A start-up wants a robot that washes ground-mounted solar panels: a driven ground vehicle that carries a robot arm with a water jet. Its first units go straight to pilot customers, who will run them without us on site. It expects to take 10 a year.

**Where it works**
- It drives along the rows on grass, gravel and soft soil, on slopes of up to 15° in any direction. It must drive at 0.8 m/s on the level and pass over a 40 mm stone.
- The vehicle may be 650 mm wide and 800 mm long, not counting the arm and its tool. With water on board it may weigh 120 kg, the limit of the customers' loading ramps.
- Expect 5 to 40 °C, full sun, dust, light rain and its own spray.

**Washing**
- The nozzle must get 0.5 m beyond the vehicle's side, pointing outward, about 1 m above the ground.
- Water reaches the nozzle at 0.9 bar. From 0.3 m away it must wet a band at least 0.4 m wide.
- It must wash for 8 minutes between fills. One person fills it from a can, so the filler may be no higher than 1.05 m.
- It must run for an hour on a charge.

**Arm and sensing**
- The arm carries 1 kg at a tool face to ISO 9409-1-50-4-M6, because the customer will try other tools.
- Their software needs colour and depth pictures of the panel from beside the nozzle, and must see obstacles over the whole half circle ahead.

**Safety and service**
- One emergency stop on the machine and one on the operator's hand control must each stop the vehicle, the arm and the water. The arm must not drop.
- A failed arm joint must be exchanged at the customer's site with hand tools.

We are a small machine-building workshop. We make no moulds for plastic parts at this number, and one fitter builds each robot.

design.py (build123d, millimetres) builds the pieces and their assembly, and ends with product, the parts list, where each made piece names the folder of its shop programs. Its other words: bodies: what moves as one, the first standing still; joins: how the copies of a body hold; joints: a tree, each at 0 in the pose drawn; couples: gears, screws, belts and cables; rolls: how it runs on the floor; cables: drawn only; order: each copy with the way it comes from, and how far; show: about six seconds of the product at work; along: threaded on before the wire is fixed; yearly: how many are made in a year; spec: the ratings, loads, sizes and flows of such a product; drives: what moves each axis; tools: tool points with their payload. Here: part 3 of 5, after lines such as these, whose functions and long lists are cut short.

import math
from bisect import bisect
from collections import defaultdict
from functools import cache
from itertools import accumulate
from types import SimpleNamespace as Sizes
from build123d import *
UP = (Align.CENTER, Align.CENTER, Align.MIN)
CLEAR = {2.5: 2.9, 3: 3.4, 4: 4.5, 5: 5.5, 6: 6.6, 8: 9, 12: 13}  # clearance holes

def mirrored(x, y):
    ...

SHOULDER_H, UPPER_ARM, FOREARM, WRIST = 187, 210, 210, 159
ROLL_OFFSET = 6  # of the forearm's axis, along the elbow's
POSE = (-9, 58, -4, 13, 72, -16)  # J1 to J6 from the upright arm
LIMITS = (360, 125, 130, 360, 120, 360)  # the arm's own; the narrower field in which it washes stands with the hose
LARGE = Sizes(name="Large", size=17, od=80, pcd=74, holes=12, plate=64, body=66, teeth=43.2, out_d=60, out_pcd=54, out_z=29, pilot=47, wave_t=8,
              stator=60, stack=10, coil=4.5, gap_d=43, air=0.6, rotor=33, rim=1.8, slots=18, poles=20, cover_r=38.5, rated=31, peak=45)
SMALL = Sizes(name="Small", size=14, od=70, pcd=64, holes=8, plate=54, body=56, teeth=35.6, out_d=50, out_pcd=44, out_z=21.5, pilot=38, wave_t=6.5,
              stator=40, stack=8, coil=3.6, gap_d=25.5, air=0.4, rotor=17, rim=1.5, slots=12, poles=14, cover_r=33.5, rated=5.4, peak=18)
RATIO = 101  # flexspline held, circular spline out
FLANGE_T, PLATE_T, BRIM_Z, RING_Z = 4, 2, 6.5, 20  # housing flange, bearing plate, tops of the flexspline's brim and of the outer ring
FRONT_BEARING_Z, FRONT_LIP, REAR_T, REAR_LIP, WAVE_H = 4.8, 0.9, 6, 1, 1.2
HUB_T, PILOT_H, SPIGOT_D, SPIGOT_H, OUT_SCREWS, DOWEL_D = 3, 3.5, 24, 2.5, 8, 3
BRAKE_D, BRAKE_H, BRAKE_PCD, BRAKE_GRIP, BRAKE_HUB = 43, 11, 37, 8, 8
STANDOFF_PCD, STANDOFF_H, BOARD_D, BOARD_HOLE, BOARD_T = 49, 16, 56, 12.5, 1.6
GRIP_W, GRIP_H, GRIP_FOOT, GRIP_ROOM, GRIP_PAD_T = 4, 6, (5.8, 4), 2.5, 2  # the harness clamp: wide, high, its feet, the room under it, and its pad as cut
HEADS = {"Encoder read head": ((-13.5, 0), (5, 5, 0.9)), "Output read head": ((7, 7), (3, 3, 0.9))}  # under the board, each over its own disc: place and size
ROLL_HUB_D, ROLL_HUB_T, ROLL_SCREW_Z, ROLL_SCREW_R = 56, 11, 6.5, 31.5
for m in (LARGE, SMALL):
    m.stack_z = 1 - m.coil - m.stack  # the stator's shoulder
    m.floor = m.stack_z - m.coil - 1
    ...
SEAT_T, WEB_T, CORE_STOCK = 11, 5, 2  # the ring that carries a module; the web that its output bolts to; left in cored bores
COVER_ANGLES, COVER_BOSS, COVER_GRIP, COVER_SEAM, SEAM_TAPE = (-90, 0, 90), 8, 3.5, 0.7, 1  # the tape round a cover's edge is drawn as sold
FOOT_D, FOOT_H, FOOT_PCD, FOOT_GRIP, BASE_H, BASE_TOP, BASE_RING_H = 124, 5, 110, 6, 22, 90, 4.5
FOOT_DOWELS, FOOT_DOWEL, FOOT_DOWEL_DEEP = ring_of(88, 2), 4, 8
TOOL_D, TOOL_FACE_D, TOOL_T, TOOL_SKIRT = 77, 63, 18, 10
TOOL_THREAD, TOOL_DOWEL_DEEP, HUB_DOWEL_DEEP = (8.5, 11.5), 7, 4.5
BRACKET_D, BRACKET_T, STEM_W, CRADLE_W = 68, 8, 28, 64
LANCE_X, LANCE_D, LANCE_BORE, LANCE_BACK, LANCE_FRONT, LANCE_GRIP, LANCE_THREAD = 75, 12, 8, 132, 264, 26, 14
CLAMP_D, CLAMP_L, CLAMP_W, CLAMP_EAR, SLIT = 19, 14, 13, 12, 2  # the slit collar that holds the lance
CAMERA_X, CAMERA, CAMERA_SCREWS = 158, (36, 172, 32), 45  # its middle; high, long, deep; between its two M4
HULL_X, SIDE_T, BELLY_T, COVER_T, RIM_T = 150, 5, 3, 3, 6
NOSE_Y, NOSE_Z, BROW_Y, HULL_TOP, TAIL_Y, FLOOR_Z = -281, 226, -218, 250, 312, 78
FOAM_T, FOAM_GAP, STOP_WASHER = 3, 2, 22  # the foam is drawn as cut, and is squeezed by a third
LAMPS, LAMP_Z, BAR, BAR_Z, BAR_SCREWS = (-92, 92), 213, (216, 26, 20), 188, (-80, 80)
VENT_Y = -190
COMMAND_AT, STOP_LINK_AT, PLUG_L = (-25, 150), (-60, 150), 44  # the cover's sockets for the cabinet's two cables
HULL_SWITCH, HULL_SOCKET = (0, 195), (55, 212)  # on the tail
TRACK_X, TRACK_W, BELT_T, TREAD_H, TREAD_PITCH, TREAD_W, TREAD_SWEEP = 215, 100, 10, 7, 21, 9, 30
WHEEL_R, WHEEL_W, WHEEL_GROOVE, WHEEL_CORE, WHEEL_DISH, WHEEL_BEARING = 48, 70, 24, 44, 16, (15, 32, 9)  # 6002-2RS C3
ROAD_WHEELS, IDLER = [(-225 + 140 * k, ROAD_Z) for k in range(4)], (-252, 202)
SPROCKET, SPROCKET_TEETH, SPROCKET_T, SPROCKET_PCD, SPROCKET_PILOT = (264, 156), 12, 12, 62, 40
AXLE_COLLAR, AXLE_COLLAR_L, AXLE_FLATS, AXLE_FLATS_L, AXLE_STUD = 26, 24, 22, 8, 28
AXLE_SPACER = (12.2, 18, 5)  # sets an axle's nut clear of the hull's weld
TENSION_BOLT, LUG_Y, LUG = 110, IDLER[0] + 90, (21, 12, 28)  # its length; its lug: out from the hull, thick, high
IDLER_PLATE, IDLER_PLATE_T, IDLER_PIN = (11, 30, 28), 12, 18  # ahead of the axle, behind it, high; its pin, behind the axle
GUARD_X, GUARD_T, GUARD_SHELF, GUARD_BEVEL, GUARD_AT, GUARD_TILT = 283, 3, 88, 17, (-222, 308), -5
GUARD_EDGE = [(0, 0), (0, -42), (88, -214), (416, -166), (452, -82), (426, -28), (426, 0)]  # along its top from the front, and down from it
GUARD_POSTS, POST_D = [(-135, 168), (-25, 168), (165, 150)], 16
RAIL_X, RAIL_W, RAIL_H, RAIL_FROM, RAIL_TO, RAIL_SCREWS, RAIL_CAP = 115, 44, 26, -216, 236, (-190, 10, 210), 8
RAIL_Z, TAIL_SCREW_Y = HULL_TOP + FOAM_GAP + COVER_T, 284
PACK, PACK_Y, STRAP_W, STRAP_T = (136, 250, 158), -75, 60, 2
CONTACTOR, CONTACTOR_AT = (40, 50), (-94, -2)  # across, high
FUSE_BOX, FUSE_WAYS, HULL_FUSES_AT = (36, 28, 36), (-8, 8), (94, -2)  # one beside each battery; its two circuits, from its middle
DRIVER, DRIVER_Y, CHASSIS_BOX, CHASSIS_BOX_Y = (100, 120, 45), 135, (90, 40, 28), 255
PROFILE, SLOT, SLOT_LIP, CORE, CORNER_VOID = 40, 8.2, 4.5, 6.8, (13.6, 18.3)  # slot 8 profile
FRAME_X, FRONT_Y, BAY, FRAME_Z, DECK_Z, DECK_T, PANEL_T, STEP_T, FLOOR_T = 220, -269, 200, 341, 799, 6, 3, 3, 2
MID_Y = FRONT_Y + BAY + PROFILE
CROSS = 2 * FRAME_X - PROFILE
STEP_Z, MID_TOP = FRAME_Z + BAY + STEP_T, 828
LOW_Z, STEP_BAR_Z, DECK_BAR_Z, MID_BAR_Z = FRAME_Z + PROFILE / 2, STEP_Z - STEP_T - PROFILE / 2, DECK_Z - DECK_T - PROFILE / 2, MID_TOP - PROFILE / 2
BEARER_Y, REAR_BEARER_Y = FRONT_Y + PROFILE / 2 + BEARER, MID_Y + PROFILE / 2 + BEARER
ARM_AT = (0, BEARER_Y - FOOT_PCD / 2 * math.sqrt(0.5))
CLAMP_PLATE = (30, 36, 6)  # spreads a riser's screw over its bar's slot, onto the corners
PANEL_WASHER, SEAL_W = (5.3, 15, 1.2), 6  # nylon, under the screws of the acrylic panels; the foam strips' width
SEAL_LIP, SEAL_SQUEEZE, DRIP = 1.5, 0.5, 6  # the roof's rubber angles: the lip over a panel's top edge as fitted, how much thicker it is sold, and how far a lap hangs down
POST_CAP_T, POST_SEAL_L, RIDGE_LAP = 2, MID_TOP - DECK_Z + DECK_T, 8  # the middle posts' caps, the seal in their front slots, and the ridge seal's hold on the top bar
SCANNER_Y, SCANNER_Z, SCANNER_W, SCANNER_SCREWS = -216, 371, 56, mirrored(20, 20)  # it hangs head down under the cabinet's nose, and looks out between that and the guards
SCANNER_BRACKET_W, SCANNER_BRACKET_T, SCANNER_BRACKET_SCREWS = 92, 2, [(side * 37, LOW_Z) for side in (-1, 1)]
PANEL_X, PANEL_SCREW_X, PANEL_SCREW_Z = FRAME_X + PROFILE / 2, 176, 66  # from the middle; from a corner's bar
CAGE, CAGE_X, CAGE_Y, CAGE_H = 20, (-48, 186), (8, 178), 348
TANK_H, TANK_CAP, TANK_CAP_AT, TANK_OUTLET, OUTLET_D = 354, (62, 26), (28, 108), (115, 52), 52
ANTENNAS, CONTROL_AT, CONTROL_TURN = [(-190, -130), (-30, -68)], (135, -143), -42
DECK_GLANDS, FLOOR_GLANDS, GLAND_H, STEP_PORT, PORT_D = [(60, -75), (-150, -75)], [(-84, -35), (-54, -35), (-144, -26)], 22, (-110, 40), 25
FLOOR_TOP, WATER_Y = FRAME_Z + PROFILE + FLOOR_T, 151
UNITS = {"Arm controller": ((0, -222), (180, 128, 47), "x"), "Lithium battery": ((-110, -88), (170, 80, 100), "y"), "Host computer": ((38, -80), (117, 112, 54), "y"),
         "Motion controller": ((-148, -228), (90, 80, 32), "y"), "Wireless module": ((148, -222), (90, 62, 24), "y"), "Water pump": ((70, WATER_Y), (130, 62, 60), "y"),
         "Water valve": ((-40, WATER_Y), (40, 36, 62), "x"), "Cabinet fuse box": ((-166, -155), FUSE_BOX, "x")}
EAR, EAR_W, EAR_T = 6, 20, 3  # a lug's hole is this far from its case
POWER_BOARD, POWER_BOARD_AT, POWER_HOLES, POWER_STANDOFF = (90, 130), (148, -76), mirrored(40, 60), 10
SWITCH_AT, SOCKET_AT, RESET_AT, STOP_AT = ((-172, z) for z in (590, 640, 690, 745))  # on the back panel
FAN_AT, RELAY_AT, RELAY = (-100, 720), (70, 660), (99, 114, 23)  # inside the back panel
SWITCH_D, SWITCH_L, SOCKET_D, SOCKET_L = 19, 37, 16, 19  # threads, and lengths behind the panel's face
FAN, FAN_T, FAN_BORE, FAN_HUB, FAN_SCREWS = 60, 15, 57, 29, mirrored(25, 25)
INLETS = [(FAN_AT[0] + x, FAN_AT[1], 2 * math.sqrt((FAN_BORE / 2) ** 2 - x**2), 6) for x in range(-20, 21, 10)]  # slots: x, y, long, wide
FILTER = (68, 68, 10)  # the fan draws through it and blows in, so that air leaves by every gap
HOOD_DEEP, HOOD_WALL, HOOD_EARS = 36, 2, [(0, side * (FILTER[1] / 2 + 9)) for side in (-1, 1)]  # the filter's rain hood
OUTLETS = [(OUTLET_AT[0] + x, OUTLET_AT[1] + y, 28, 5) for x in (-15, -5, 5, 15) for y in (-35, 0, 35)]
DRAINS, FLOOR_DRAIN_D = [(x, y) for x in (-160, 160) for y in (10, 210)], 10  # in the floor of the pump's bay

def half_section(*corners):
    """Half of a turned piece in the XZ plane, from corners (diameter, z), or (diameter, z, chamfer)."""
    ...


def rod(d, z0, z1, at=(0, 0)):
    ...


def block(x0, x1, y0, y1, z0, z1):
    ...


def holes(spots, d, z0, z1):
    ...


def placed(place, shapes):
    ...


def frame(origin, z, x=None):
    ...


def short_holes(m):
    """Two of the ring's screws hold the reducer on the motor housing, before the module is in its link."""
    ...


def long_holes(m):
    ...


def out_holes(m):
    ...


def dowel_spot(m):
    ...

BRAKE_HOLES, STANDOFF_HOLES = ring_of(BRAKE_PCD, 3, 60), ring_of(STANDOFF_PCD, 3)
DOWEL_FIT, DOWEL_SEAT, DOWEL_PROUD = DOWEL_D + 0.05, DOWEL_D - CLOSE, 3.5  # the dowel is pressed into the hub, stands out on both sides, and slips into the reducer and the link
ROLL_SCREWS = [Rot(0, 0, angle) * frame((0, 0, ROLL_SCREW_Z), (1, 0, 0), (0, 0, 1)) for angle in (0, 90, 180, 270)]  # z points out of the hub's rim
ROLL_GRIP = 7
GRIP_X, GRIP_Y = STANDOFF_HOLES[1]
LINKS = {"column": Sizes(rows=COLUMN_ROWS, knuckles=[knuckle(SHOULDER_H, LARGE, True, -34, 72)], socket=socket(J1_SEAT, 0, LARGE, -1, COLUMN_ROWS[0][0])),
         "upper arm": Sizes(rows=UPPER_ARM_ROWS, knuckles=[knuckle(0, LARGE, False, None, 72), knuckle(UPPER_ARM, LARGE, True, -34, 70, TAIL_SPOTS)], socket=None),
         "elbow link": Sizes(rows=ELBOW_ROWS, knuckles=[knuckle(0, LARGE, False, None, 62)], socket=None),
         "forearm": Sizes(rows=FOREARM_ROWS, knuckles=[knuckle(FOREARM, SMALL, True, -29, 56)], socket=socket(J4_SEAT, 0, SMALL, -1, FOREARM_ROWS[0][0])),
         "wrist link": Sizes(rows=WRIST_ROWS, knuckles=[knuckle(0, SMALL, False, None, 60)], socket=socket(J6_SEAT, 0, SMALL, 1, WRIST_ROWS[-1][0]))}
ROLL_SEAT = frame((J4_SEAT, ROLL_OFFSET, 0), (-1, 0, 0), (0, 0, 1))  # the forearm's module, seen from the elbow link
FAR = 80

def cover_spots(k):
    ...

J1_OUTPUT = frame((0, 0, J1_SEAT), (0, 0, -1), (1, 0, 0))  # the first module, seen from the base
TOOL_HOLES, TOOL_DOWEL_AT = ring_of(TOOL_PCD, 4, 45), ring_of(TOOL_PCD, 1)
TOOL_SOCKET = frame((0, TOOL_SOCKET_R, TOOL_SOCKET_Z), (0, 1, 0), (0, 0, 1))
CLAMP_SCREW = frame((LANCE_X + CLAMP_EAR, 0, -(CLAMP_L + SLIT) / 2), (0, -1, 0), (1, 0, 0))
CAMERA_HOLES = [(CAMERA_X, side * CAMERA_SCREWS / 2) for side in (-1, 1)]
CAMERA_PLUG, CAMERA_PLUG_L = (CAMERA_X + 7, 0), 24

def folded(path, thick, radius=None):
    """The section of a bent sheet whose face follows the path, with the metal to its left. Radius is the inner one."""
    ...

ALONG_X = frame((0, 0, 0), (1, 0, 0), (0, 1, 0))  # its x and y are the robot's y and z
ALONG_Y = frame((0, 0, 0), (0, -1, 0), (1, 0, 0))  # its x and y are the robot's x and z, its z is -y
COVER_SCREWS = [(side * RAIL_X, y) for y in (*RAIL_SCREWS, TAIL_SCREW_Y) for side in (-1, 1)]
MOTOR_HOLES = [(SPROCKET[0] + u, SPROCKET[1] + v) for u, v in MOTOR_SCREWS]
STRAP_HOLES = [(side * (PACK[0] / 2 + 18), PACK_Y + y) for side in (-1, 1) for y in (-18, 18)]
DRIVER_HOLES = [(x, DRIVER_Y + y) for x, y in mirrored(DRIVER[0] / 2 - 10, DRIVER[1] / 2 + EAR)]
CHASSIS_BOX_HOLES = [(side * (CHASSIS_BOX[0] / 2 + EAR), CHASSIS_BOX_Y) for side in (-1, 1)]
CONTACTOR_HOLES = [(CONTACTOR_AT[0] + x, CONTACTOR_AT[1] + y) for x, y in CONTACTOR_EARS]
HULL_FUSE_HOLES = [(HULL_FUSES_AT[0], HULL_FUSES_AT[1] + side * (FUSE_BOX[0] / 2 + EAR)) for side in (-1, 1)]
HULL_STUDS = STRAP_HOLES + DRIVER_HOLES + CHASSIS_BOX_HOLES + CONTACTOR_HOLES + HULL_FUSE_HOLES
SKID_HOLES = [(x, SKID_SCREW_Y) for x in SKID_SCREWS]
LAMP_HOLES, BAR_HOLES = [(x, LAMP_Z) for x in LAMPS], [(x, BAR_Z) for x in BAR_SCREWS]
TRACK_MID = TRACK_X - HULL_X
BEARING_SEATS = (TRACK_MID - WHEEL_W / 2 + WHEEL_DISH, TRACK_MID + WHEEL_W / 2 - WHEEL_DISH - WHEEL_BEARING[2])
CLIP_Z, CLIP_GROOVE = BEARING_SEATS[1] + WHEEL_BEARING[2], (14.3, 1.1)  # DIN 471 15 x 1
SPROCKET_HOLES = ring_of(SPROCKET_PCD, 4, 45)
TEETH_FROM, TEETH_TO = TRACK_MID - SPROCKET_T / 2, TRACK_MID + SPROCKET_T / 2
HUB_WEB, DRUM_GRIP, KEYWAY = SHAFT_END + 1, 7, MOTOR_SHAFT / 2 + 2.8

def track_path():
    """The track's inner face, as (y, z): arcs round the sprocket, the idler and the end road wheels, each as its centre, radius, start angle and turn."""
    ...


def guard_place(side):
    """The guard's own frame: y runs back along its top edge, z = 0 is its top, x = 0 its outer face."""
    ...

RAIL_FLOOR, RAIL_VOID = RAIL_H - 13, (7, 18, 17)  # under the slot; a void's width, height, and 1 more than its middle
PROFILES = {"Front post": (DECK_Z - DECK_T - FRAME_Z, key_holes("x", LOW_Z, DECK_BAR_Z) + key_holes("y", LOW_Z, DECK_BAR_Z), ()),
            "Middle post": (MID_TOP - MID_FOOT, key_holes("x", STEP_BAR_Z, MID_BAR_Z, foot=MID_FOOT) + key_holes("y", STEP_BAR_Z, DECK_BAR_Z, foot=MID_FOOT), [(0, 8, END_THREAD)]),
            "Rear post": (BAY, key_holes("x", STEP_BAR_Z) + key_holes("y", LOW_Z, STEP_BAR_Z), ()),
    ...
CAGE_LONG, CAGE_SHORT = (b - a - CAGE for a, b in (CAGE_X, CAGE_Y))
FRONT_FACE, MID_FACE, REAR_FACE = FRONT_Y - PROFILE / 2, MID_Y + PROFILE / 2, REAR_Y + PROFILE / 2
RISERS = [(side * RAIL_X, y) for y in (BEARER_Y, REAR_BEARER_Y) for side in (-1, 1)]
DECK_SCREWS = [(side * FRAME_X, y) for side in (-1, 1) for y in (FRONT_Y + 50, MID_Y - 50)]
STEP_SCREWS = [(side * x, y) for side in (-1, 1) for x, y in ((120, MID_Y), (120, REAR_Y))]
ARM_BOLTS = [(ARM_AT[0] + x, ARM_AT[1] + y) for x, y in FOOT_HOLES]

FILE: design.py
ARM_DOWELS = [(ARM_AT[0] + x, ARM_AT[1] + y) for x, y in FOOT_DOWELS]
DECK_X, DECK_FRONT, DECK_END, PANEL_TOP = PANEL_X - FOAM_GAP, FRONT_FACE + FOAM_GAP, MID_Y - PROFILE / 2 - FOAM_GAP, DECK_Z - SEAL_LIP
CAGE_POSTS = [(x, y) for y in CAGE_Y for x in CAGE_X]
# The panels' screws, as (x, z) or (y, z)
FRONT_SCREWS = [(side * x, z) for side in (-1, 1) for x, z in ((PANEL_SCREW_X, LOW_Z), (PANEL_SCREW_X, DECK_BAR_Z), (FRAME_X, LOW_Z + PANEL_SCREW_Z), (FRAME_X, DECK_BAR_Z - PANEL_SCREW_Z + 6))]
SIDE_SCREWS = [(FRONT_Y, LOW_Z + 40), (FRONT_Y, DECK_BAR_Z - 40), (BEARER_Y + 20, DECK_BAR_Z), (MID_Y, STEP_BAR_Z + 100), (REAR_BEARER_Y + 25, STEP_BAR_Z), (REAR_BEARER_Y + 25, LOW_Z)]
BACK_SCREWS = [(side * FRAME_X, z) for side in (-1, 1) for z in (STEP_Z + 50, MID_TOP - 80)]
TAIL_SCREWS = [(side * FRAME_X, z) for side in (-1, 1) for z in (LOW_Z + 35, STEP_BAR_Z - 35)]
SPLASH_SCREWS = [(side * 150, STEP_BAR_Z) for side in (-1, 1)]
SPLASH_GLANDS = {"pump": (30, 470), "valve": (-40, 445)}
EAR_HOLES = {name: [(side * (x / 2 + EAR), 0) if way == "x" else (0, side * (y / 2 + EAR)) for side in (-1, 1)] for name, (_, (x, y, _), way) in UNITS.items()}
FLOOR_STUDS = [(UNITS[name][0][0] + x, UNITS[name][0][1] + y) for name, spots in EAR_HOLES.items() for x, y in spots]
FAN_HOLES = [(FAN_AT[0] + x, FAN_AT[1] + y) for x, y in FAN_SCREWS]
HOOD_HOLES = [(FAN_AT[0] + x, FAN_AT[1] + y) for x, y in HOOD_EARS]
RELAY_EARS = [(0, side * (RELAY[1] / 2 + EAR)) for side in (-1, 1)]
RELAY_HOLES = [(RELAY_AT[0] + x, RELAY_AT[1] + y) for x, y in RELAY_EARS]
POWER_SPOTS = [(POWER_BOARD_AT[0] + x, POWER_BOARD_AT[1] + y) for x, y in POWER_HOLES]


def plate(outline, thick, *drilled, slots=()):
    """A flat piece from its corners, and holes given as (spots, diameter)."""
    with BuildPart() as piece:
        with BuildSketch():
            Polygon(*outline, align=None)
            for spots, d in drilled:
                with Locations(spots):
                    Circle(d / 2, mode=Mode.SUBTRACT)
            for x, y, long, wide in slots:
                with Locations((x, y)):
                    SlotOverall(long, wide, rotation=90, mode=Mode.SUBTRACT)
        extrude(amount=thick)
    return piece.part


def between(x, y0, y1):
    return [(-x, y0), (x, y0), (x, y1), (-x, y1)]


def make_deck():
    return plate(between(DECK_X, DECK_FRONT, DECK_END), DECK_T, (ARM_BOLTS, CLEAR[6]), (ARM_DOWELS, FOOT_DOWEL), (DECK_SCREWS, 6), ([ARM_AT], PORT_D), (DECK_GLANDS, 12), (ANTENNAS, 8.4))

def make_step():
    tab, post = CROSS / 2 - 1, MID_FACE + 0.5
    outline = [(-tab, MID_Y - PROFILE / 2), (tab, MID_Y - PROFILE / 2), (tab, post), (PANEL_X, post), (PANEL_X, REAR_FACE), (-PANEL_X, REAR_FACE), (-PANEL_X, post), (-tab, post)]
    return plate(outline, STEP_T, (STEP_SCREWS + CAGE_POSTS, CLEAR[5]), ([STEP_PORT], PORT_D), ([TANK_OUTLET], OUTLET_D))


def make_floor():
    return plate(between(CROSS / 2 - 2, FRONT_FACE + 2, REAR_FACE - 2), FLOOR_T, (RISERS, CLEAR[6]), (FLOOR_STUDS, 4), (POWER_SPOTS, CLEAR[3]), (FLOOR_GLANDS, 12.3), (DRAINS, FLOOR_DRAIN_D), slots=OUTLETS)


def make_clamp_plate():
    wide, long, thick = CLAMP_PLATE
    return plate(mirrored(wide / 2, long / 2), thick, ([(0, 0)], CLEAR[6]))


def make_filter_mat():
    wide, long, thick = FILTER
    return plate(mirrored(wide / 2, long / 2), thick)


def make_filter_hood():
    """z = 0 lies on the back panel, and +y is down. The mat stands on a ledge behind two ribs, and is pulled out through the mouth to be washed"""
    x, y, face = FILTER[0] / 2, FILTER[1] / 2, EAR_T + FILTER[2]
    with BuildPart() as hood:
        Box(2 * (x + HOOD_WALL), 2 * (y + HOOD_WALL), HOOD_DEEP, align=UP)
        fillet(hood.edges().filter_by(Axis.Y).group_by(Axis.Z)[-1], HOOD_WALL)
        with BuildSketch():
            SlotCenterToCenter(2 * HOOD_EARS[1][1], 2 * EAR + 2, rotation=90)
        extrude(amount=EAR_T)
        add([block(-x, x, -y, y, EAR_T, face), block(-x, x, -y, FAR, 2 * EAR_T, HOOD_DEEP - HOOD_WALL), block(-FAN / 2, FAN / 2, -FAN / 2, FAN / 2, 0, EAR_T)], mode=Mode.SUBTRACT)
        add([block(side * x, side * (x - 6), -y, y, face, face + HOOD_WALL) for side in (-1, 1)])
        add(holes(HOOD_EARS, CLEAR[4], 0, EAR_T), mode=Mode.SUBTRACT)
    return hood.part


def make_floor_seal():
    """Sticks on a side bar, whose inner face is x = 0, and presses on the floor's edge, also beside the posts"""
    end = BAY / 2 + PROFILE - FOAM_GAP
    half = [(1.5 * SEAL_W, BAY / 2), (0, BAY / 2), (0, end), (-FOAM_T, end), (-FOAM_T - 1, BAY / 2)]
    return plate(half + [(x, -y) for x, y in half[::-1]], FOAM_T)


def make_deck_seal():
    """A rubber angle on the deck's front and side edges, flush with its top at z = 0. One leg fills the joint, the other laps over the panels"""
    with BuildPart() as seal:
        for out, end, deep in ((FOAM_GAP + SEAL_SQUEEZE, DECK_END, DECK_T), (FOAM_GAP + PANEL_T, DECK_END + FOAM_GAP, SEAL_LIP + SEAL_SQUEEZE)):
            with BuildSketch():
                Polygon(*between(DECK_X + out, DECK_FRONT - out, end), align=None)
                Polygon(*between(DECK_X, DECK_FRONT, DECK_END), align=None, mode=Mode.SUBTRACT)
                Polygon(*between(PANEL_X, DECK_END, MID_Y), align=None, mode=Mode.SUBTRACT)
            extrude(amount=-deep)
    return seal.part


def make_ridge_seal():
    """Laps from the top bar over the back panel, between the posts' caps; its origin is the bar's rear top edge"""
    out = PANEL_T + SEAL_LIP
    with BuildPart() as seal:
        with BuildSketch(Plane.YZ):
            Polygon((-RIDGE_LAP, 0), (PANEL_T, 0), (PANEL_T, -DRIP), (out, -DRIP), (out, SEAL_LIP), (-RIDGE_LAP, SEAL_LIP), align=None)
        extrude(amount=CROSS / 2 - PANEL_T, both=True)
    return seal.part


def make_slot_seal(length):
    """Pressed into a slot 8, flush with the profile's face at z = 0; it runs along x, and is drawn as sold."""
    side, barb, deep = SLOT / 2 + 0.45, SLOT / 2 + 0.8, SLOT_LIP + 2
    half = [(2, -2), (2, -deep), (side - 1, -deep), (barb, -SLOT_LIP), (side, -SLOT_LIP), (side, 0)]
    with BuildPart() as seal:
        with BuildSketch(Plane.YZ):
            Polygon(*half, *[(-y, z) for y, z in half[::-1]], align=None)
        extrude(amount=length / 2, both=True)
    return seal.part


def make_post_cap():
    """Bedded in sealant. It covers the post's end and the seams round it, and its pegs sit in the post's corners."""
    half, back = PROFILE / 2, PROFILE / 2 + PANEL_T + 0.3
    with BuildPart() as cap:
        with BuildSketch(Plane.YZ):
            Polygon((-half, 0), (back, 0), (back, -DRIP), (back + POST_CAP_T, -DRIP), (back + POST_CAP_T, POST_CAP_T), (-half, POST_CAP_T), align=None)
        extrude(amount=half + PANEL_T, both=True)
        chamfer(cap.edges().group_by(Axis.Z)[-1], 0.5)
        with BuildSketch():
            with Locations(mirrored(sum(CORNER_VOID) / 2, sum(CORNER_VOID) / 2)):
                Circle((CORNER_VOID[1] - CORNER_VOID[0] - 0.3) / 2)
        extrude(amount=-8)
        chamfer(cap.edges().group_by(Axis.Z)[0], 0.6)
    return cap.part


def make_scanner_bracket():
    """Screwed to the front riser bar"""
    bar, top = BEARER_Y - PROFILE / 2, SCANNER_Z + SCANNER_BRACKET_T
    with BuildPart() as bracket:
        extrude(ALONG_X * folded([(bar, FRAME_Z + 6), (bar, top), (SCANNER_Y - SCANNER_W / 2, top)], SCANNER_BRACKET_T), amount=SCANNER_BRACKET_W / 2, both=True)
        add(holes([(x, SCANNER_Y + y) for x, y in SCANNER_SCREWS], CLEAR[3], SCANNER_Z, top), mode=Mode.SUBTRACT)
        add(placed(ALONG_Y, holes(SCANNER_BRACKET_SCREWS, CLEAR[5], -bar, SCANNER_BRACKET_T - bar)), mode=Mode.SUBTRACT)
    return bracket.part


def make_roof_seal():
    """Behind the deck, and under the back panel"""
    return plate(between(PANEL_X, 0, SEAL_W), FOAM_T)


def make_wall_seal():
    """Under the splash wall"""
    return plate(between(CROSS / 2 - 2, 0, SEAL_W), FOAM_T)


def make_front_panel():
    return plate(between(PANEL_X + PANEL_T, FRAME_Z, PANEL_TOP), PANEL_T, (FRONT_SCREWS, 6.5))


def make_side_panel():
    post = MID_Y - PROFILE / 2
    outline = [(FRONT_FACE, FRAME_Z), (REAR_FACE, FRAME_Z), (REAR_FACE, STEP_Z), (MID_FACE, STEP_Z), (MID_FACE, MID_TOP), (post, MID_TOP), (post, PANEL_TOP), (FRONT_FACE, PANEL_TOP)]
    return plate(outline, PANEL_T, (SIDE_SCREWS, 6.5))


def make_back_panel():
    """Of metal, for the stop button"""
    return plate(between(PANEL_X, STEP_Z + FOAM_GAP, MID_TOP), PANEL_T, (BACK_SCREWS, CLEAR[5]), (FAN_HOLES + HOOD_HOLES + RELAY_HOLES, CLEAR[4]), ([SWITCH_AT, RESET_AT], SWITCH_D + 0.2),
                 ([SOCKET_AT], SOCKET_D + 0.2), ([STOP_AT], 22.3), slots=INLETS)


def make_tail_panel():
    return plate(between(PANEL_X + PANEL_T, FRAME_Z, STEP_Z), PANEL_T, (TAIL_SCREWS, 6.5))


def make_splash_wall():
    """Between the pump and the electronics"""
    return plate(between(CROSS / 2 - 2, FLOOR_TOP + FOAM_GAP, STEP_Z - STEP_T - 1), PANEL_T, (SPLASH_SCREWS, 6.5), (list(SPLASH_GLANDS.values()), 12.3))


def ears(name):
    x, y = EAR_HOLES[name][1]
    x, y = (x + EAR, EAR_W / 2) if x else (EAR_W / 2, y + EAR)
    return block(-x, x, -y, y, 0, EAR_T).cut(*holes(EAR_HOLES[name], CLEAR[4], 0, EAR_T))


def unit_case(name, radius=4):
    _, (x, y, z), _ = UNITS[name]
    with BuildPart() as case:
        with BuildSketch():
            RectangleRounded(x, y, radius)
        extrude(amount=z)
        add(ears(name))
    return case.part


def make_arm_controller():
    _, (x, y, z), _ = UNITS["Arm controller"]
    with BuildPart() as controller:
        add(unit_case("Arm controller"))
        with Locations((0, 0, z)):
            with GridLocations(0, 8, 1, 13):
                Box(x - 20, 4, 8, mode=Mode.SUBTRACT)  # fins
    return controller.part


def make_lithium_battery():
    with BuildPart() as battery:
        add(unit_case("Lithium battery", 8))
        chamfer(battery.edges().group_by(Axis.Z)[-1], 3)
    return battery.part


def make_host_computer():
    with BuildPart() as computer:
        add(unit_case("Host computer", 12))
        chamfer(computer.edges().group_by(Axis.Z)[-1], 2)
    return computer.part


def make_motion_controller():
    return unit_case("Motion controller")


def make_wireless_module():
    return unit_case("Wireless module", 6)


def make_fuse_box():
    with BuildPart() as box:
        add(unit_case("Cabinet fuse box", 3))
        chamfer(box.edges().group_by(Axis.Z)[-1], 1.5)
    return box.part


def make_safety_relay():
    with BuildPart() as relay:
        Box(EAR_W, RELAY[1] + 4 * EAR, EAR_T, align=UP)
        Box(*RELAY, align=UP)
        add(holes(RELAY_EARS, CLEAR[4], 0, EAR_T), mode=Mode.SUBTRACT)
    return relay.part


PORT_H = 34  # of the pump's and the valve's ports above the floor


def make_water_pump():
    _, (x, y, z), _ = UNITS["Water pump"]
    with BuildPart() as pump:
        Box(x - 20, y, 10, align=UP)
        add(ears("Water pump"))
        add([frame((0, 0, PORT_H), (1, 0, 0)) * rod(46, -x / 2, x / 2 - 42), block(x / 2 - 42, x / 2, -y / 2 + 4, y / 2 - 4, 8, z)])  # motor and head
        add(block(-x / 2 + 14, x / 2 - 42, -10, 10, 10, PORT_H))
        add(frame((x / 2 - 20, 0, PORT_H), (0, 1, 0)) * rod(13, -y / 2 - 10, y / 2 + 10))
        add(frame((x / 2 - 20, 0, PORT_H), (0, 1, 0)) * rod(8.2, -y, y), mode=Mode.SUBTRACT)
    return pump.part


def make_water_valve():
    _, (x, y, z), _ = UNITS["Water valve"]
    with BuildPart() as valve:
        Box(x, y, PORT_H + 10, align=UP)
        add(ears("Water valve"))
        Cylinder(14, z + 14, align=UP)  # coil
        add(frame((0, 0, PORT_H), (0, 1, 0)) * rod(13, -y / 2 - 10, y / 2 + 10))
        add(frame((0, 0, PORT_H), (0, 1, 0)) * rod(8.2, -y, y), mode=Mode.SUBTRACT)
    return valve.part


def make_fan_frame():
    """z = 0 is its outlet."""
    with BuildPart() as fan:
        with BuildSketch():
            RectangleRounded(FAN, FAN, 4)
            Circle(FAN_BORE / 2, mode=Mode.SUBTRACT)
            with Locations(FAN_SCREWS):
                Circle(2.15, mode=Mode.SUBTRACT)
        extrude(amount=FAN_T)
        with BuildSketch():  # the motor's base and its struts
            Circle(FAN_HUB / 2)
            with PolarLocations((FAN_BORE + FAN_HUB) / 4, 3, -90):
                Rectangle((FAN_BORE - FAN_HUB) / 2 + 2, 3.8)
        extrude(amount=2.4)
    return fan.part


def make_fan_rotor():
    with BuildPart() as rotor:
        add(rod(FAN_HUB, 2.8, FAN_T - 0.5))
        with Locations((0, 0, 8.6)):
            with PolarLocations(FAN_BORE / 2 - 8, 7):
                Box(16, 14, 1, rotation=(42, 0, 0))
        Cylinder(FAN_BORE / 2 - 0.8, FAN_T, align=UP, mode=Mode.INTERSECT)
    return rotor.part


def make_power_board():
    with BuildPart() as board:
        with BuildSketch():
            RectangleRounded(*POWER_BOARD, 3)
            with Locations(POWER_HOLES):
                Circle(1.6, mode=Mode.SUBTRACT)
        extrude(amount=BOARD_T)
    return board.part


TANK_AT = (sum(CAGE_X) / 2, sum(CAGE_Y) / 2)
on_tank = lambda spot: (spot[0] - TANK_AT[0], spot[1] - TANK_AT[1])
TANK_NECK, STRAINER_H = (52, 20), 46


def make_water_tank():
    wide, deep, neck = CAGE_LONG - 4, CAGE_SHORT - 4, on_tank(TANK_CAP_AT)
    with BuildPart() as tank:
        for wall, mode in ((0, Mode.ADD), (2.5, Mode.SUBTRACT)):
            with BuildPart(mode=mode) as shape:
                with Locations((0, 0, wall)):
                    Box(wide - 2 * wall, deep - 2 * wall, TANK_H - 2 * wall, align=UP)
                fillet(shape.edges(), 16 - wall)
        add([rod(TANK_NECK[0], TANK_H - 1, TANK_H + TANK_NECK[1], neck), rod(20, -14, 1, on_tank(TANK_OUTLET))])
        add([rod(TANK_NECK[0] - 7, TANK_H - 5, TANK_H + TANK_NECK[1], neck), rod(12, -14, 5, on_tank(TANK_OUTLET))], mode=Mode.SUBTRACT)
    return tank.part


def make_tank_cap():
    d, high = TANK_CAP
    with BuildPart() as cap:
        revolve(half_section((TANK_NECK[0], 0), (d, 0), (d, high - 5, 2), (24, high - 5), (20, high + 3), (2, high + 3), (2, TANK_NECK[1] - 2), (TANK_NECK[0], TANK_NECK[1] - 2)), Axis.Z)
        with PolarLocations(d / 2, 16):
            Cylinder(1.8, high - 8, align=UP)  # grip ribs
    return cap.part


def make_strainer():
    """Screws onto the tank's outlet at z = 0; the hose leaves below."""
    with BuildPart() as strainer:
        revolve(half_section((20, 9), (27, 9, 1), (27, -4), (34, -6), (34, 16 - STRAINER_H, 3), (13, 14 - STRAINER_H), (13, -STRAINER_H), (8.2, -STRAINER_H), (8.2, 18 - STRAINER_H),
                             (12, 18 - STRAINER_H), (12, 0), (20, 0)), Axis.Z)
    return strainer.part


ANTENNA_STUD = DECK_T + 6


def make_radio_antenna():
    with BuildPart() as antenna:
        revolve(half_section((0, -ANTENNA_STUD), (8, -ANTENNA_STUD), (8, 0), (16, 0), (16, 10), (14, 12), (13, 96, 3), (0, 96)), Axis.Z)
    return antenna.part


def make_whip_antenna():
    with BuildPart() as antenna:
        revolve(half_section((0, -ANTENNA_STUD), (8, -ANTENNA_STUD), (8, 0), (30, 0), (30, 5), (10, 24), (7, 42), (10, 44), (10, 62), (5, 64), (5, 86, 1), (0, 86)), Axis.Z)
    return antenna.part


CONTROL, CONTROL_KNOB = (150, 56, 28), 50


def make_hand_control():
    with BuildPart() as control:
        with BuildSketch():
            RectangleRounded(*CONTROL[:2], 20)
        extrude(amount=CONTROL[2])
        fillet(control.edges().group_by(Axis.Z)[-1], 7)
        with Locations((-18, 0, CONTROL[2])):
            with GridLocations(26, 22, 3, 2):
                Cylinder(7, 1.2, align=UP)  # keys
    return control.part


def make_control_knob():
    with BuildPart() as knob:
        revolve(half_section((0, 0), (24, 0), (24, 12), (31, 14), (31, 24), (27, 29), (0, 31)), Axis.Z)
    return knob.part


def make_stop_button():
    """Collar, threaded body and contact blocks; z = 0 is the panel's face."""
    with BuildPart() as body:
        revolve(half_section((0, -13), (22, -13), (22, 0), (29.5, 0), (29.5, 11, 1), (0, 11)), Axis.Z)
        add(block(-7.5, 7.5, -7.5, 7.5, -47, -13))
    return body.part


def make_stop_head():
    with BuildPart() as head:
        revolve(half_section((0, 11), (18, 11), (18, 20), (40, 20, 1.5), (40, 32), (32, 38), (0, 39)), Axis.Z)
    return head.part


# ================================================================ where the pieces go, and in which order
PLACES, BODIES, JOINS, JOINTS, COUPLES, DRIVES = defaultdict(list), defaultdict(list, chassis=[]), [], [], [], []
HOME, FLIP = Location(), Rot(180, 0, 0)


def spot_in(place, *point):
    return [round(v, 3) for v in (place * Pos(*point)).position]


def way_in(place, *way):
    return [round(v, 6) for v in ((place * Pos(*way)).position - place.position).normalized()]


def put(piece, place, body="chassis", **joined):
    """Enters a copy, with its joins as glue="Other-1", and gives its name."""
    PLACES[piece].append(place)
    copy = f"{piece}-{len(PLACES[piece])}"
    BODIES[body].append(copy)
    JOINS.extend([copy, other, how] for how, other in joined.items())
    return copy


def fit(copies, place=HOME, travel=100):
    """A step of the order: the copies come down the place's z axis, or up it if the travel is negative."""
    return [{"put": [copies] if isinstance(copies, str) else copies, "from": way_in(place, 0, 0, travel), "travel": abs(travel)}]


def by_path(steps, *moves):
    """The same last step, with its whole way from its place outward."""
    return [*steps[:-1], {"put": steps[-1]["put"], "path": [list(move) for move in moves]}]


def add_on(piece, place, travel, body="chassis", **joined):
    return fit(put(piece, place, body, **joined), place, travel)


def group(name, steps, place=HOME, travel=100):
    return [{"group": name, "steps": steps}, *fit("@" + name, place, travel)]


def screws(piece, place, spots, z, body="chassis", way=1):
    """Screws whose heads bear at z of the place, on its upper side or with way = -1 on its lower."""
    seats = [place * Pos(*spot, z) * (HOME if way > 0 else FLIP) for spot in spots]
    return fit([put(piece, seat, body) for seat in seats], seats[0], int(piece.split("x")[-1]) + 2)


def nuts(piece, place, spots, z, body="chassis", way=1, travel=10):
    """Nuts or washers that stand on z of the place, or with way = -1 hang under it."""
    seats = [place * Pos(*spot, z) * (HOME if way > 0 else FLIP) for spot in spots]
    return fit([put(piece, seat, body) for seat in seats], seats[0], travel)


def studs(spots, z, sheet):
    """Pressed in from below, flush and watertight."""
    return fit([put("Stud M4x12", Pos(*spot, z), press=sheet) for spot in spots], HOME, -14)


def facing_back(spot, y):
    return frame((spot[0], y, spot[1]), (0, 1, 0), (1, 0, 0))


def in_panel(piece, place, thick):
    """A switch or a socket, and its nut."""
    nut, long = ("Charge socket nut", SOCKET_L) if "socket" in piece else ("Power switch nut", SWITCH_L)
    return add_on(piece, place, long + 2) + nuts(nut, place, [(0, 0)], -thick, way=-1, travel=long)


def switch_and_socket(y, thick, switch, socket):
    return in_panel("Power switch", facing_back(switch, y), thick) + in_panel("Charge socket", facing_back(socket, y), thick) + add_on("Charge cap", facing_back(socket, y), 10)


def hinge(name, on, moves, place, way=1, **more):
    JOINTS.append({"name": name, "type": "hinge", "on": on, "moves": moves, "at": spot_in(place, 0, 0, 0), "axis": way_in(place, 0, 0, way), **more})


def bearing(name, place, inner_body, outer_body, shaft=None, bore=None):
    inner = put(f"{name} inner ring", place, inner_body, **({"press": shaft} if shaft else {}))
    return [inner, put(f"{name} outer ring", place, outer_body, **({"press": bore} if bore else {}))]


# ---------------------------------------------------------------- arm
AXES = ["base", "shoulder", "elbow", "forearm roll", "wrist bend", "tool roll"]
BASE = Pos(*ARM_AT, DECK_Z)
FRAMES = {"column": BASE * Rot(0, 0, POSE[0]) * Rot(0, -90, 0)}
FRAMES["upper arm"] = FRAMES["column"] * Pos(SHOULDER_H, 0, 0) * Rot(0, POSE[1], 0)
FRAMES["elbow link"] = FRAMES["upper arm"] * Pos(UPPER_ARM, 0, 0) * Rot(0, POSE[2], 0)
FRAMES["forearm"] = FRAMES["elbow link"] * Pos(0, ROLL_OFFSET, 0) * Rot(POSE[3], 0, 0)
FRAMES["wrist link"] = FRAMES["forearm"] * Pos(FOREARM, 0, 0) * Rot(0, POSE[4], 0)
TOOL = FRAMES["wrist link"] * Rot(POSE[5], 0, 0) * frame((WRIST, 0, 0), (1, 0, 0), (0, 0, 1))
FLANGE = TOOL * Pos(0, 0, -TOOL_T)
knuckle_in = lambda link, number=0: FRAMES[link] * LINKS[link].knuckles[number].place
socket_in = lambda link: FRAMES[link] * LINKS[link].socket.place
# For each axis: the module, the link that holds it and its place there, the body that it drives and its place there; whether the holder is the moving one
MODULES = dict(zip(AXES, [(LARGE, "column", socket_in("column"), "chassis", BASE * J1_OUTPUT, True), (LARGE, "column", knuckle_in("column"), "upper arm", knuckle_in("upper arm"), False),
                          (LARGE, "upper arm", knuckle_in("upper arm", 1), "elbow link", knuckle_in("elbow link"), False), (SMALL, "forearm", socket_in("forearm"), "elbow link", FRAMES["elbow link"] * ROLL_SEAT, True),
                          (SMALL, "forearm", knuckle_in("forearm"), "wrist link", knuckle_in("wrist link"), False), (SMALL, "wrist link", socket_in("wrist link"), "tool", FLANGE * Pos(0, 0, -SMALL.hub_z), False)]))
HOOP_Z = {"shoulder": 5.2, "elbow": 5.2, "forearm roll": 10.7, "wrist bend": 5.2, "tool roll": 13.7}
WIRED_FIRST = ("base", "forearm roll", "tool roll")  # their boards lie deep in the links, and go in with both harnesses on; the free ends are plugged at the knuckles, before the covers go on


def clamp_on(axis):
    """The clamp goes on when both harnesses are plugged into the board of that axis."""
    m, holder, seat = MODULES[axis][:3]
    top = seat * Pos(0, 0, m.board_z) * FLIP
    clamp = put("Harness clamp", grip := top * Pos(GRIP_X, 0, BOARD_T), holder)
    padded = fit(clamp) + add_on("Clamp pad", grip * Pos(0, 0, GRIP_ROOM - GRIP_PAD_T), -5, holder, glue=clamp)
    return group(f"{axis} harness clamp", padded, top, 10) + screws("Button screw M2.5x10", top, STANDOFF_HOLES[1:], BOARD_T + GRIP_FOOT[1], holder)


def joint_module(axis):
    """Builds the module of that axis and screws it into its link."""
    m, holder, seat, driven, out, carried = MODULES[axis]
    size, rotor, limit, pose = m.name, f"{axis} rotor", LIMITS[AXES.index(axis)], POSE[AXES.index(axis)]
    at = lambda z, place=seat: place * Pos(0, 0, z)
    rear, out_rear, top = at(m.rear) * FLIP, at(m.rear, out) * FLIP, at(m.board_z) * FLIP
    housing, shaft = put(f"{size} motor housing", seat, holder), put(f"{size} rotor shaft", seat, rotor)
    stack = put(f"{size} stator stack", at(m.stack_z), holder, glue=housing)
    magnets = put(f"{size} magnet ring", at(m.stack_z), rotor, glue=shaft)
    plate = put(f"{size} bearing plate", seat, holder, press=housing)
    flexspline, ring = put(f"{size} flexspline", seat, holder), put(f"{size} main bearing ring", seat, holder)
    spline, cam = put(f"{size} circular spline", out, driven), put(f"{size} wave generator", seat, rotor, glue=shaft)
    hub = put("Roll hub" if axis == "forearm roll" else f"{size} output hub", at(m.out_z, out), driven)
    tube, board = put(f"{size} cable tube", at(m.tube_from, out), driven, glue=hub), put("Drive board", top, holder)
    plate_steps = fit(plate) + fit(bearing("Rotor bearing", at(FRONT_BEARING_Z), rotor, holder, shaft), seat, -12) + add_on("Snap ring", at(FRONT_BEARING_Z), -6, holder, snap=plate)
    rotor_steps = (fit(shaft) + fit(bearing("Tube bearing", at(m.shaft_end), driven, rotor, bore=shaft), rear, 12)  # pressed into the bare shaft; the tube slips through it later
                   + fit(magnets, seat, -40) + fit(bearing("Rotor bearing", at(m.rear_bearing), rotor, holder, shaft), seat, -25)
                   + group(f"{axis} bearing plate", plate_steps, seat, 30) + add_on("Tube seal", at(m.wave_z + m.wave_t), 6, rotor, press=shaft))
    heads = [step for head, (spot, _) in HEADS.items() for step in add_on(head, top * Pos(*spot), -5, holder, solder=board)]
    hub_steps = fit(hub)
    if axis != "forearm roll":
        hub_steps += add_on("Dowel 3x10", out * Pos(*dowel_spot(m)[0], m.out_z - DOWEL_PROUD), 12, driven, press=hub)
    hub_steps += fit(tube, seat, -10) + add_on(f"{size} O-ring", at(m.out_z - PILOT_H / 2, out), -90, driven)
    hub_steps += add_on("Cable bush", at(m.hub_z + SPIGOT_H, out), 12, driven, press=hub)
    steps = (fit(housing) + fit([stack, put(f"{size} stator windings", at(m.stack_z), holder)], seat, 25) + add_on("Wave spring", at(m.rear + REAR_LIP), 35, holder)
             + group(f"{axis} rotor", rotor_steps, seat, 50) + fit([flexspline, ring, spline, cam], seat, 30)
             + screws("Cap screw M3x20", seat, short_holes(m), RING_Z, holder)
             + fit([put("Brake body", rear, holder), put("Brake disc", rear, rotor)], rear, 15) + screws("Cap screw M2.5x12", seat, BRAKE_HOLES, m.rear - BRAKE_GRIP, holder, -1)
             + add_on("Motor encoder disc", rear, 8, rotor, glue=shaft) + group(f"{axis} hub", hub_steps, seat, 80)
             + add_on("Output encoder disc", out_rear, 8, driven, glue=tube) + add_on("Cable bush", at(m.tube_from, out) * FLIP, 8, driven, press=tube)
             + fit([put("Board standoff", rear * Pos(*spot), holder) for spot in STANDOFF_HOLES], rear, 8)
             + group(f"{axis} board", fit(board) + heads, top, 10)
             + screws("Cap screw M2.5x6", top, STANDOFF_HOLES[:1], BOARD_T, holder))
    if axis in WIRED_FIRST:
        steps += clamp_on(axis)
    if axis == "forearm roll":
        steps += screws("Cap screw M3x12", out, out_holes(m), m.out_z + ROLL_GRIP, driven)
    steps = group(f"{axis} module", steps, seat, 75) + screws("Cap screw M3x25", seat, long_holes(m), RING_Z, holder)
    if axis in HOOP_Z:
        steps += add_on(f"{size} seal hoop", at(HOOP_Z[axis]), 35, holder, press=ring)
    way = -1 if carried else 1
    hinge(axis, *(holder, driven)[::way], seat, way, range=[-limit - pose, limit - pose])
    hinge(rotor, holder, rotor, seat, way)
    COUPLES.append({"follows": rotor, "drive": axis, "ratio": way * RATIO, "between": [cam, flexspline if carried else spline], "unit": True})
    DRIVES.append({"joint": axis, "by": [stack, magnets], "rated": m.rated, "peak": m.peak, "speed": 180, "brake": True})
    return steps


def output_screws(axis):
    m, _, _, driven, out, _ = MODULES[axis]
    return screws("Cap screw M3x14", out, out_holes(m), m.hub_z + WEB_T, driven)


def cover_on(piece, link, number=0):
    k = LINKS[link].knuckles[number]
    way = -1 if k.holds else 1
    place, cover = knuckle_in(link, number), put(piece, FRAMES[link], link)
    taped = fit(cover) + fit(put(f"{piece} tape", FRAMES[link], link, glue=cover), place, -way * 40)
    return group(piece.lower(), taped, place, way * 30) + screws("Cap screw M3x8", place, cover_spots(k), k.cut + way * COVER_GRIP, link, way)


def link_with(link, *axes):
    return fit(put(link.capitalize(), FRAMES[link], link)) + [step for axis in axes for step in joint_module(axis)]


def arm_steps():
    base = put("Arm base", BASE)
    steps = fit(base) + add_on("Base ring", BASE * Pos(0, 0, BASE_H), 10, press=base)
    steps += group("column", link_with("column", "base", "shoulder"), BASE, 30) + output_screws("base") + clamp_on("shoulder") + cover_on("Column cover", "column")
    steps += group("upper arm", link_with("upper arm", "elbow"), knuckle_in("column"), 35) + output_screws("shoulder") + cover_on("Shoulder cover", "upper arm")
    steps += group("elbow link", link_with("elbow link"), knuckle_in("elbow link"), 35) + output_screws("elbow")
    steps += group("forearm", link_with("forearm", "forearm roll", "wrist bend"), socket_in("forearm"), -30)
    for place in ROLL_SCREWS:
        steps += screws("Cap screw M3x10", FRAMES["elbow link"] * ROLL_SEAT * Pos(0, 0, SMALL.out_z) * place, [(0, 0)], ROLL_SCREW_R, "elbow link")
    steps += clamp_on("elbow") + cover_on("Upper arm cover", "upper arm", 1) + cover_on("Elbow cover", "elbow link")
    steps += group("wrist link", link_with("wrist link", "tool roll"), knuckle_in("forearm"), 30) + output_screws("wrist bend")
    steps += clamp_on("wrist bend") + cover_on("Forearm cover", "forearm") + cover_on("Wrist cover", "wrist link")
    flange = put("Tool flange", FLANGE, "tool")
    steps += fit(flange, FLANGE, 20) + output_screws("tool roll") + add_on("Tool socket", FLANGE * TOOL_SOCKET, 10, "tool") + add_on("Socket cap", FLANGE * TOOL_SOCKET, 6, "tool", press="Tool socket-1")
    return steps + add_on("Dowel 6x12", TOOL * Pos(*TOOL_DOWEL_AT[0], -TOOL_DOWEL_DEEP), 10, "tool", press=flange)


LANCE, CAMERA_BACK = TOOL * Pos(LANCE_X, 0, 0), TOOL * Pos(CAMERA_X, 0, BRACKET_T)
HOSE_ELBOW, NOZZLE = LANCE * Pos(0, 0, -LANCE_BACK) * Rot(0, 0, 115), LANCE * Pos(0, 0, LANCE_FRONT)


def tool_steps():
    bracket = put("Tool bracket", TOOL, "tool")
    steps = fit(bracket, TOOL, 10) + nuts("Washer M6", TOOL, TOOL_HOLES, BRACKET_T, "tool") + screws("Cap screw M6x16", TOOL, TOOL_HOLES, BRACKET_T + 1.6, "tool")
    camera = [put("Camera", CAMERA_BACK, "tool"), put("Camera window", CAMERA_BACK * Pos(0, 0, CAMERA[2] - 1), "tool"), put("Camera plug", TOOL * Pos(*CAMERA_PLUG, BRACKET_T), "tool")]
    steps += fit(camera, TOOL, 40) + screws("Cap screw M4x12", TOOL, CAMERA_HOLES, 0, "tool", -1)
    steps += add_on("Lance", LANCE, 170, "tool", clamp=bracket)
    steps += screws("Cap screw M4x20", TOOL * CLAMP_SCREW, [(0, 0)], CLAMP_W / 2, "tool") + nuts("Lock nut M4", TOOL * CLAMP_SCREW, [(0, 0)], -CLAMP_W / 2, "tool", -1)
    return steps + add_on("Nozzle", NOZZLE, LANCE_THREAD, "tool") + add_on("Hose elbow", HOSE_ELBOW, -LANCE_THREAD, "tool")


# ---------------------------------------------------------------- chassis
SIDES = {"right": 1, "left": -1}

HULL_FLOOR, NOSE = FLOOR_Z + BELLY_T, Pos(0, NOSE_Y, 0) * ALONG_Y
PACK_ENDS = [frame((0, PACK_Y + way * (PACK[1] / 2 + FOAM_GAP), HULL_FLOOR), (0, -way, 0), (way, 0, 0)) for way in (-1, 1)]  # z points at the battery
TOWARD_Y, BEHIND_NOSE = frame((0, 0, 0), (0, 1, 0)), [(0, 120, 0), (0, 0, 100)]


def on_side(side, spot=(0, 0), x=(0, 1, 0)):
    """On the hull's side, with z pointing outward."""
    return frame((side * HULL_X, *spot), (side, 0, 0), x)


def side_spots(side, spots):
    return [(y, side * z) for y, z in spots]


def hull_steps():
    """The seams are welded tight, MIG."""
    belly = put("Hull belly", HOME)
    rim = put("Hull rim", Pos(0, 0, HULL_TOP - RIM_T), weld=belly)
    steps = fit(belly) + by_path(fit([put("Battery stop", place * Pos(0, 0, -SIDE_T), weld=belly) for place in PACK_ENDS]), (0, 20, 0), (0, 0, 200)) + fit(rim, HOME, 10)
    for side in SIDES.values():
        wall = put("Hull side", Pos(side * (HULL_X - SIDE_T / 2) - SIDE_T / 2, 0, 0) * ALONG_X, weld=belly)
        JOINS.append([wall, rim, "weld"])
        steps += fit(wall, on_side(side), 70) + fit(put("Tension lug", frame((side * HULL_X, LUG_Y, IDLER[1]), (0, 1, 0), (side, 0, 0)), weld=wall), on_side(side), 10)
        steps += fit([put("Axle doubler", on_side(side, spot, (0, side, 0)), weld=wall) for spot in ROAD_WHEELS], on_side(side), 10)
    steps += studs(HULL_STUDS, FLOOR_Z, belly) + add_on("Bumper bar", NOSE * Pos(0, BAR_Z, 0), 10) + by_path(screws("Cap screw M6x12", NOSE, BAR_HOLES, -BELLY_T, way=-1), *BEHIND_NOSE)
    steps += fit([put("Lamp", NOSE * Pos(*spot)) for spot in LAMP_HOLES], NOSE, 16) + by_path(nuts("Thin nut M8", NOSE, LAMP_HOLES, -BELLY_T, way=-1), *BEHIND_NOSE)
    steps += add_on("Skid plate", HOME, -90) + screws("Button screw M4x12", HOME, SKID_HOLES, FLOOR_Z - COVER_T, way=-1)
    for spot in SKID_HOLES:
        steps += by_path(nuts("Lock nut M4", HOME, [spot], HULL_FLOOR), (0, 0, 40), (-spot[0], 40, 0), (0, 0, 150))
    return steps


def wheel_steps(name, side, spot):
    place = on_side(side, spot)
    axle, wheel = put("Stub axle", place), put("Road wheel", place * Pos(0, 0, TRACK_MID), name)
    if spot == IDLER:  # its slide in the slot is set and clamped, and is no joint
        plate = put("Idler plate", behind := place * Pos(0, 0, -SIDE_T - IDLER_PLATE_T))
        steps = group(f"{name} plate", fit(plate) + add_on("Dowel 12x20", behind * Pos(IDLER_PIN, 0), 20, press=plate))
        steps = by_path(steps, (-10 * side, 0, 0), (0, 90, 0), (-50 * side, 0, 0), (0, 0, 80)) + add_on("Slot cover", place, 10) + fit(axle, place, 30)
    else:
        steps = fit(axle, place, 30) + nuts("Axle spacer", place, [(0, 0)], -SIDE_T, way=-1, travel=AXLE_STUD)
        steps += nuts("Lock nut M12", place, [(0, 0)], -SIDE_T - AXLE_SPACER[2], way=-1, travel=20)
    rings = [fit(bearing("Wheel bearing", place * Pos(0, 0, z), "chassis", name, bore=wheel), place, way * 30) for z, way in zip(BEARING_SEATS, (-1, 1))]
    hinge(name, "chassis", name, place, side)
    steps += group(name, fit(wheel) + rings[0] + rings[1], place, 80) + add_on("Circlip", place * Pos(0, 0, CLIP_Z + 0.05), 8, snap=axle)
    return steps + add_on("Hub cap", place * Pos(0, 0, TRACK_MID + WHEEL_W / 2), 15, name, press=wheel), wheel


def running_gear(name, side):
    drive, lug, in_hull = f"{name} track", track_path()[0][2], [(-110 * side, 0, 0), (0, -20, 0), (0, 0, 200)]
    steps = fit([put("Guard post", on_side(side, spot)) for spot in GUARD_POSTS], on_side(side), 10)
    steps += by_path(screws("Button screw M6x16", on_side(side), side_spots(side, GUARD_POSTS), -SIDE_T, way=-1), *in_hull)
    outside = on_side(side, SPROCKET, (0, math.cos(lug), math.sin(lug)))
    inside = outside * Pos(0, 0, -SIDE_T)
    case, shaft = put("Track motor case", on_side(side, SPROCKET, (0, -1, 0)) * Pos(0, 0, -SIDE_T)), put("Track motor shaft", inside, drive)
    steps += by_path(fit([case, shaft]), *in_hull) + screws("Cap screw M6x16", on_side(side), side_spots(side, MOTOR_HOLES), 0)
    steps += fit(put("Key", inside, drive, press=shaft), inside * Rot(0, 90, 0), 8) + add_on("Sprocket hub", outside, 60, drive)
    steps += add_on("Thick washer M8", outside * Pos(0, 0, HUB_WEB), 30, drive) + screws("Cap screw M8x20", outside, [(0, 0)], HUB_WEB + 4, drive)
    sprocket = put("Sprocket plate", outside * Pos(0, 0, TEETH_FROM), drive)
    steps += fit(sprocket, outside, 25)
    hinge(drive, "chassis", drive, outside, side)
    DRIVES.append({"joint": drive, "by": [case, shaft], "rated": 14, "peak": 32, "speed": 900, "brake": True})
    tension = frame((side * (HULL_X + LUG[0] - 3), IDLER[0] + AXLE_COLLAR / 2 + TENSION_BOLT, IDLER[1]), (0, 1, 0), (0, 0, 1))
    bolt = add_on("Tension bolt", tension, 10) + add_on("Nut M8", Pos(0, LUG_Y + LUG[1] - tension.position.Y, 0) * tension, -TENSION_BOLT)
    track = put("Track", Pos(side * TRACK_X, 0, 0) * ALONG_X)
    for wheel_name, spot in [(f"{name} idler", IDLER), *((f"{name} road wheel {k}", spot) for k, spot in enumerate(ROAD_WHEELS, 1))]:
        more, wheel = wheel_steps(wheel_name, side, spot)
        steps += more
        COUPLES.append({"follows": wheel_name, "drive": drive, "between": [wheel, sprocket], "belt": track})
    steps += group(f"{name} tension bolt", bolt, tension, TENSION_BOLT)
    steps += [{"put": [track], "in_place": "wound"}]  # laid into the open sprocket and under the road wheels, then rolled over the idler, which is drawn back
    steps += add_on("Sprocket drum", outside * Pos(0, 0, TEETH_TO), 50, drive) + screws("Cap screw M6x30", outside, SPROCKET_HOLES, TEETH_TO + DRUM_GRIP + 1, drive)
    guard = put(f"{name.capitalize()} guard", place := guard_place(side))
    trims = fit(guard)
    for trim, way in (("front trim", (0, -1, 0)), ("rear trim", (0, 1, 0)), ("front edge", edge_way(*GUARD_EDGE[1:3])), ("rear edge", edge_way(*GUARD_EDGE[4:6]))):
        trims += fit(put(f"{name.capitalize()} {trim}", place, glue=guard), place * frame((0, 0, 0), way), 15)
    return steps + group(f"{name} guard", trims, on_side(side), 100) + screws("Black button screw M4x10", on_side(side), side_spots(side, GUARD_POSTS), GUARD_X - HULL_X)


def edge_way(a, b):
    return (0, b[1] - a[1], a[0] - b[0])


def hull_fittings():
    floor = Pos(0, 0, HULL_FLOOR)
    steps = add_on("Track driver", floor * Pos(0, DRIVER_Y), 200) + add_on("Chassis controller", floor * Pos(0, CHASSIS_BOX_Y), 200) + nuts("Lock nut M4", floor, DRIVER_HOLES + CHASSIS_BOX_HOLES, EAR_T)
    steps += by_path(add_on("Drive contactor", floor * Pos(*CONTACTOR_AT), 20), (0, 0, 20), (60, 0, 0), (0, 0, 200)) + nuts("Lock nut M4", floor, CONTACTOR_HOLES, EAR_T)
    steps += by_path(add_on("Chassis fuse box", floor * Pos(*HULL_FUSES_AT) * Rot(0, 0, 90), 20), (0, 0, 20), (-60, 0, 0), (0, 0, 200)) + nuts("Lock nut M4", floor, HULL_FUSE_HOLES, EAR_T)
    for k, place in enumerate(PACK_ENDS, 1):
        steps += fit(put("Stop pad", place, glue=f"Battery stop-{k}"), HOME, 200)
    strap = put("Battery strap", bay := floor * Pos(0, PACK_Y))
    steps += add_on("Chassis battery", bay, 200) + group("battery strap", fit(strap) + add_on("Battery pad", bay * Pos(0, 0, PACK[2] + FOAM_GAP - FOAM_T), -PACK[2] - 10, glue=strap), HOME, 200)
    steps += nuts("Lock nut M4", floor, STRAP_HOLES, STRAP_T) + switch_and_socket(TAIL_Y, BELLY_T, HULL_SWITCH, HULL_SOCKET)
    steps += add_on("Hull gasket", Pos(0, 0, HULL_TOP), 10, glue="Hull rim-1") + nuts("Stop washer", HOME, COVER_SCREWS, HULL_TOP)
    top = Pos(0, 0, RAIL_Z)
    cover = add_on("Hull cover", HOME, 10) + add_on("Breather", top * Pos(0, VENT_Y), 10) + nuts("Thin nut M6", top, [(0, VENT_Y)], -COVER_T, way=-1)
    cover += in_panel("Signal socket", top * Pos(*COMMAND_AT), COVER_T) + in_panel("Signal socket", top * Pos(*STOP_LINK_AT), COVER_T)
    steps += group("hull cover", cover, HOME, 60) + screws("Button screw M6x12", top, COVER_SCREWS[-2:], 0)
    for side in SIDES.values():
        rail = put("Payload rail", top * Pos(side * RAIL_X, 0))
        slot_nuts = [put("Slot nut M6", frame((side * RAIL_X, y, RAIL_Z + RAIL_H - SLOT_LIP), (0, 0, 1), (0, 1, 0))) for y in (BEARER_Y, REAR_BEARER_Y)]
        steps += fit(rail, HOME, 10) + fit(slot_nuts, TOWARD_Y, REAR_BEARER_Y - RAIL_FROM + 120) + screws("Cap screw M6x25", top, [(side * RAIL_X, y) for y in RAIL_SCREWS], RAIL_FLOOR)
        for y, way in ((RAIL_FROM, -1), (RAIL_TO, 1)):
            steps += add_on("Rail cap", frame((side * RAIL_X, y, RAIL_Z + RAIL_H / 2), (0, way, 0), (1, 0, 0)), 12, glue=rail)
    return steps + fit([put("Signal plug", top * Pos(*spot)) for spot in (COMMAND_AT, STOP_LINK_AT)], top, 10)


# ---------------------------------------------------------------- cabinet
BARS = {}


def bar(name, piece, start, along, x):
    place, (length, _, ends) = frame(start, along, x), PROFILES[piece]
    BARS[name] = Sizes(place=place, length=length, ends=[z for z, _, _ in ends], copy=put(piece, place), nuts=[])


def bar_steps(name, place, travel):
    """A bar gets its slot nuts and its end screws first; their heads then slide along the slots of its neighbours."""
    b = BARS[name]
    steps = fit(b.copy) + (fit(b.nuts, b.place, b.length) if b.nuts else [])
    for z in b.ends:
        steps += screws("Button screw M8x20", b.place, [(0, 0)], z + SLOT_LIP if z else -SLOT_LIP, way=1 if z else -1)
    return group(name, steps, place, travel)


def frame_screws(piece, place, spots, thick, way=1, washer=0):
    """Screws through a plate that lies from z = 0 to thick of the place, into slot nuts in the bars behind it."""
    for spot in spots:
        middle = place * Pos(*spot, -PROFILE / 2 if way > 0 else thick + PROFILE / 2)
        b = next(b for b in BARS.values() if math.hypot(*tuple(p := (b.place.inverse() * middle).position)[:2]) < 0.01 and 0 < p.Z < b.length)
        nut = frame(spot_in(middle, 0, 0, way * (PROFILE / 2 - SLOT_LIP)), way_in(place, 0, 0, way), way_in(b.place, 0, 0, 1))
        b.nuts.append(put(f"Slot nut {piece.split()[-1][:2]}", nut))
    return screws(piece, place, spots, thick + washer if way > 0 else -washer, way=way)


def panel_steps(piece, place, spots, way=1, ports=()):
    """The screws get 0.8 N m, and no threadlocker, which would craze the acrylic; their nylon washers lock them. The ports get glands first."""
    steps = add_on(piece, place, way * 10)
    if ports:
        steps += fit([put("Cable gland", place * Pos(*spot) * FLIP) for spot in ports], place, -10) + nuts("Thin nut M12x1.5", place, ports, PANEL_T)
        steps = group(piece.lower(), steps, place, way * 10)
    steps += nuts("Panel washer", place, spots, PANEL_T if way > 0 else 0, way=way)
    return steps + frame_screws("Button screw M5x12", place, spots, PANEL_T, way, PANEL_WASHER[2])


def glands(place, spots):
    return fit([put("Cable gland", place * Pos(*spot)) for spot in spots], place, 10)
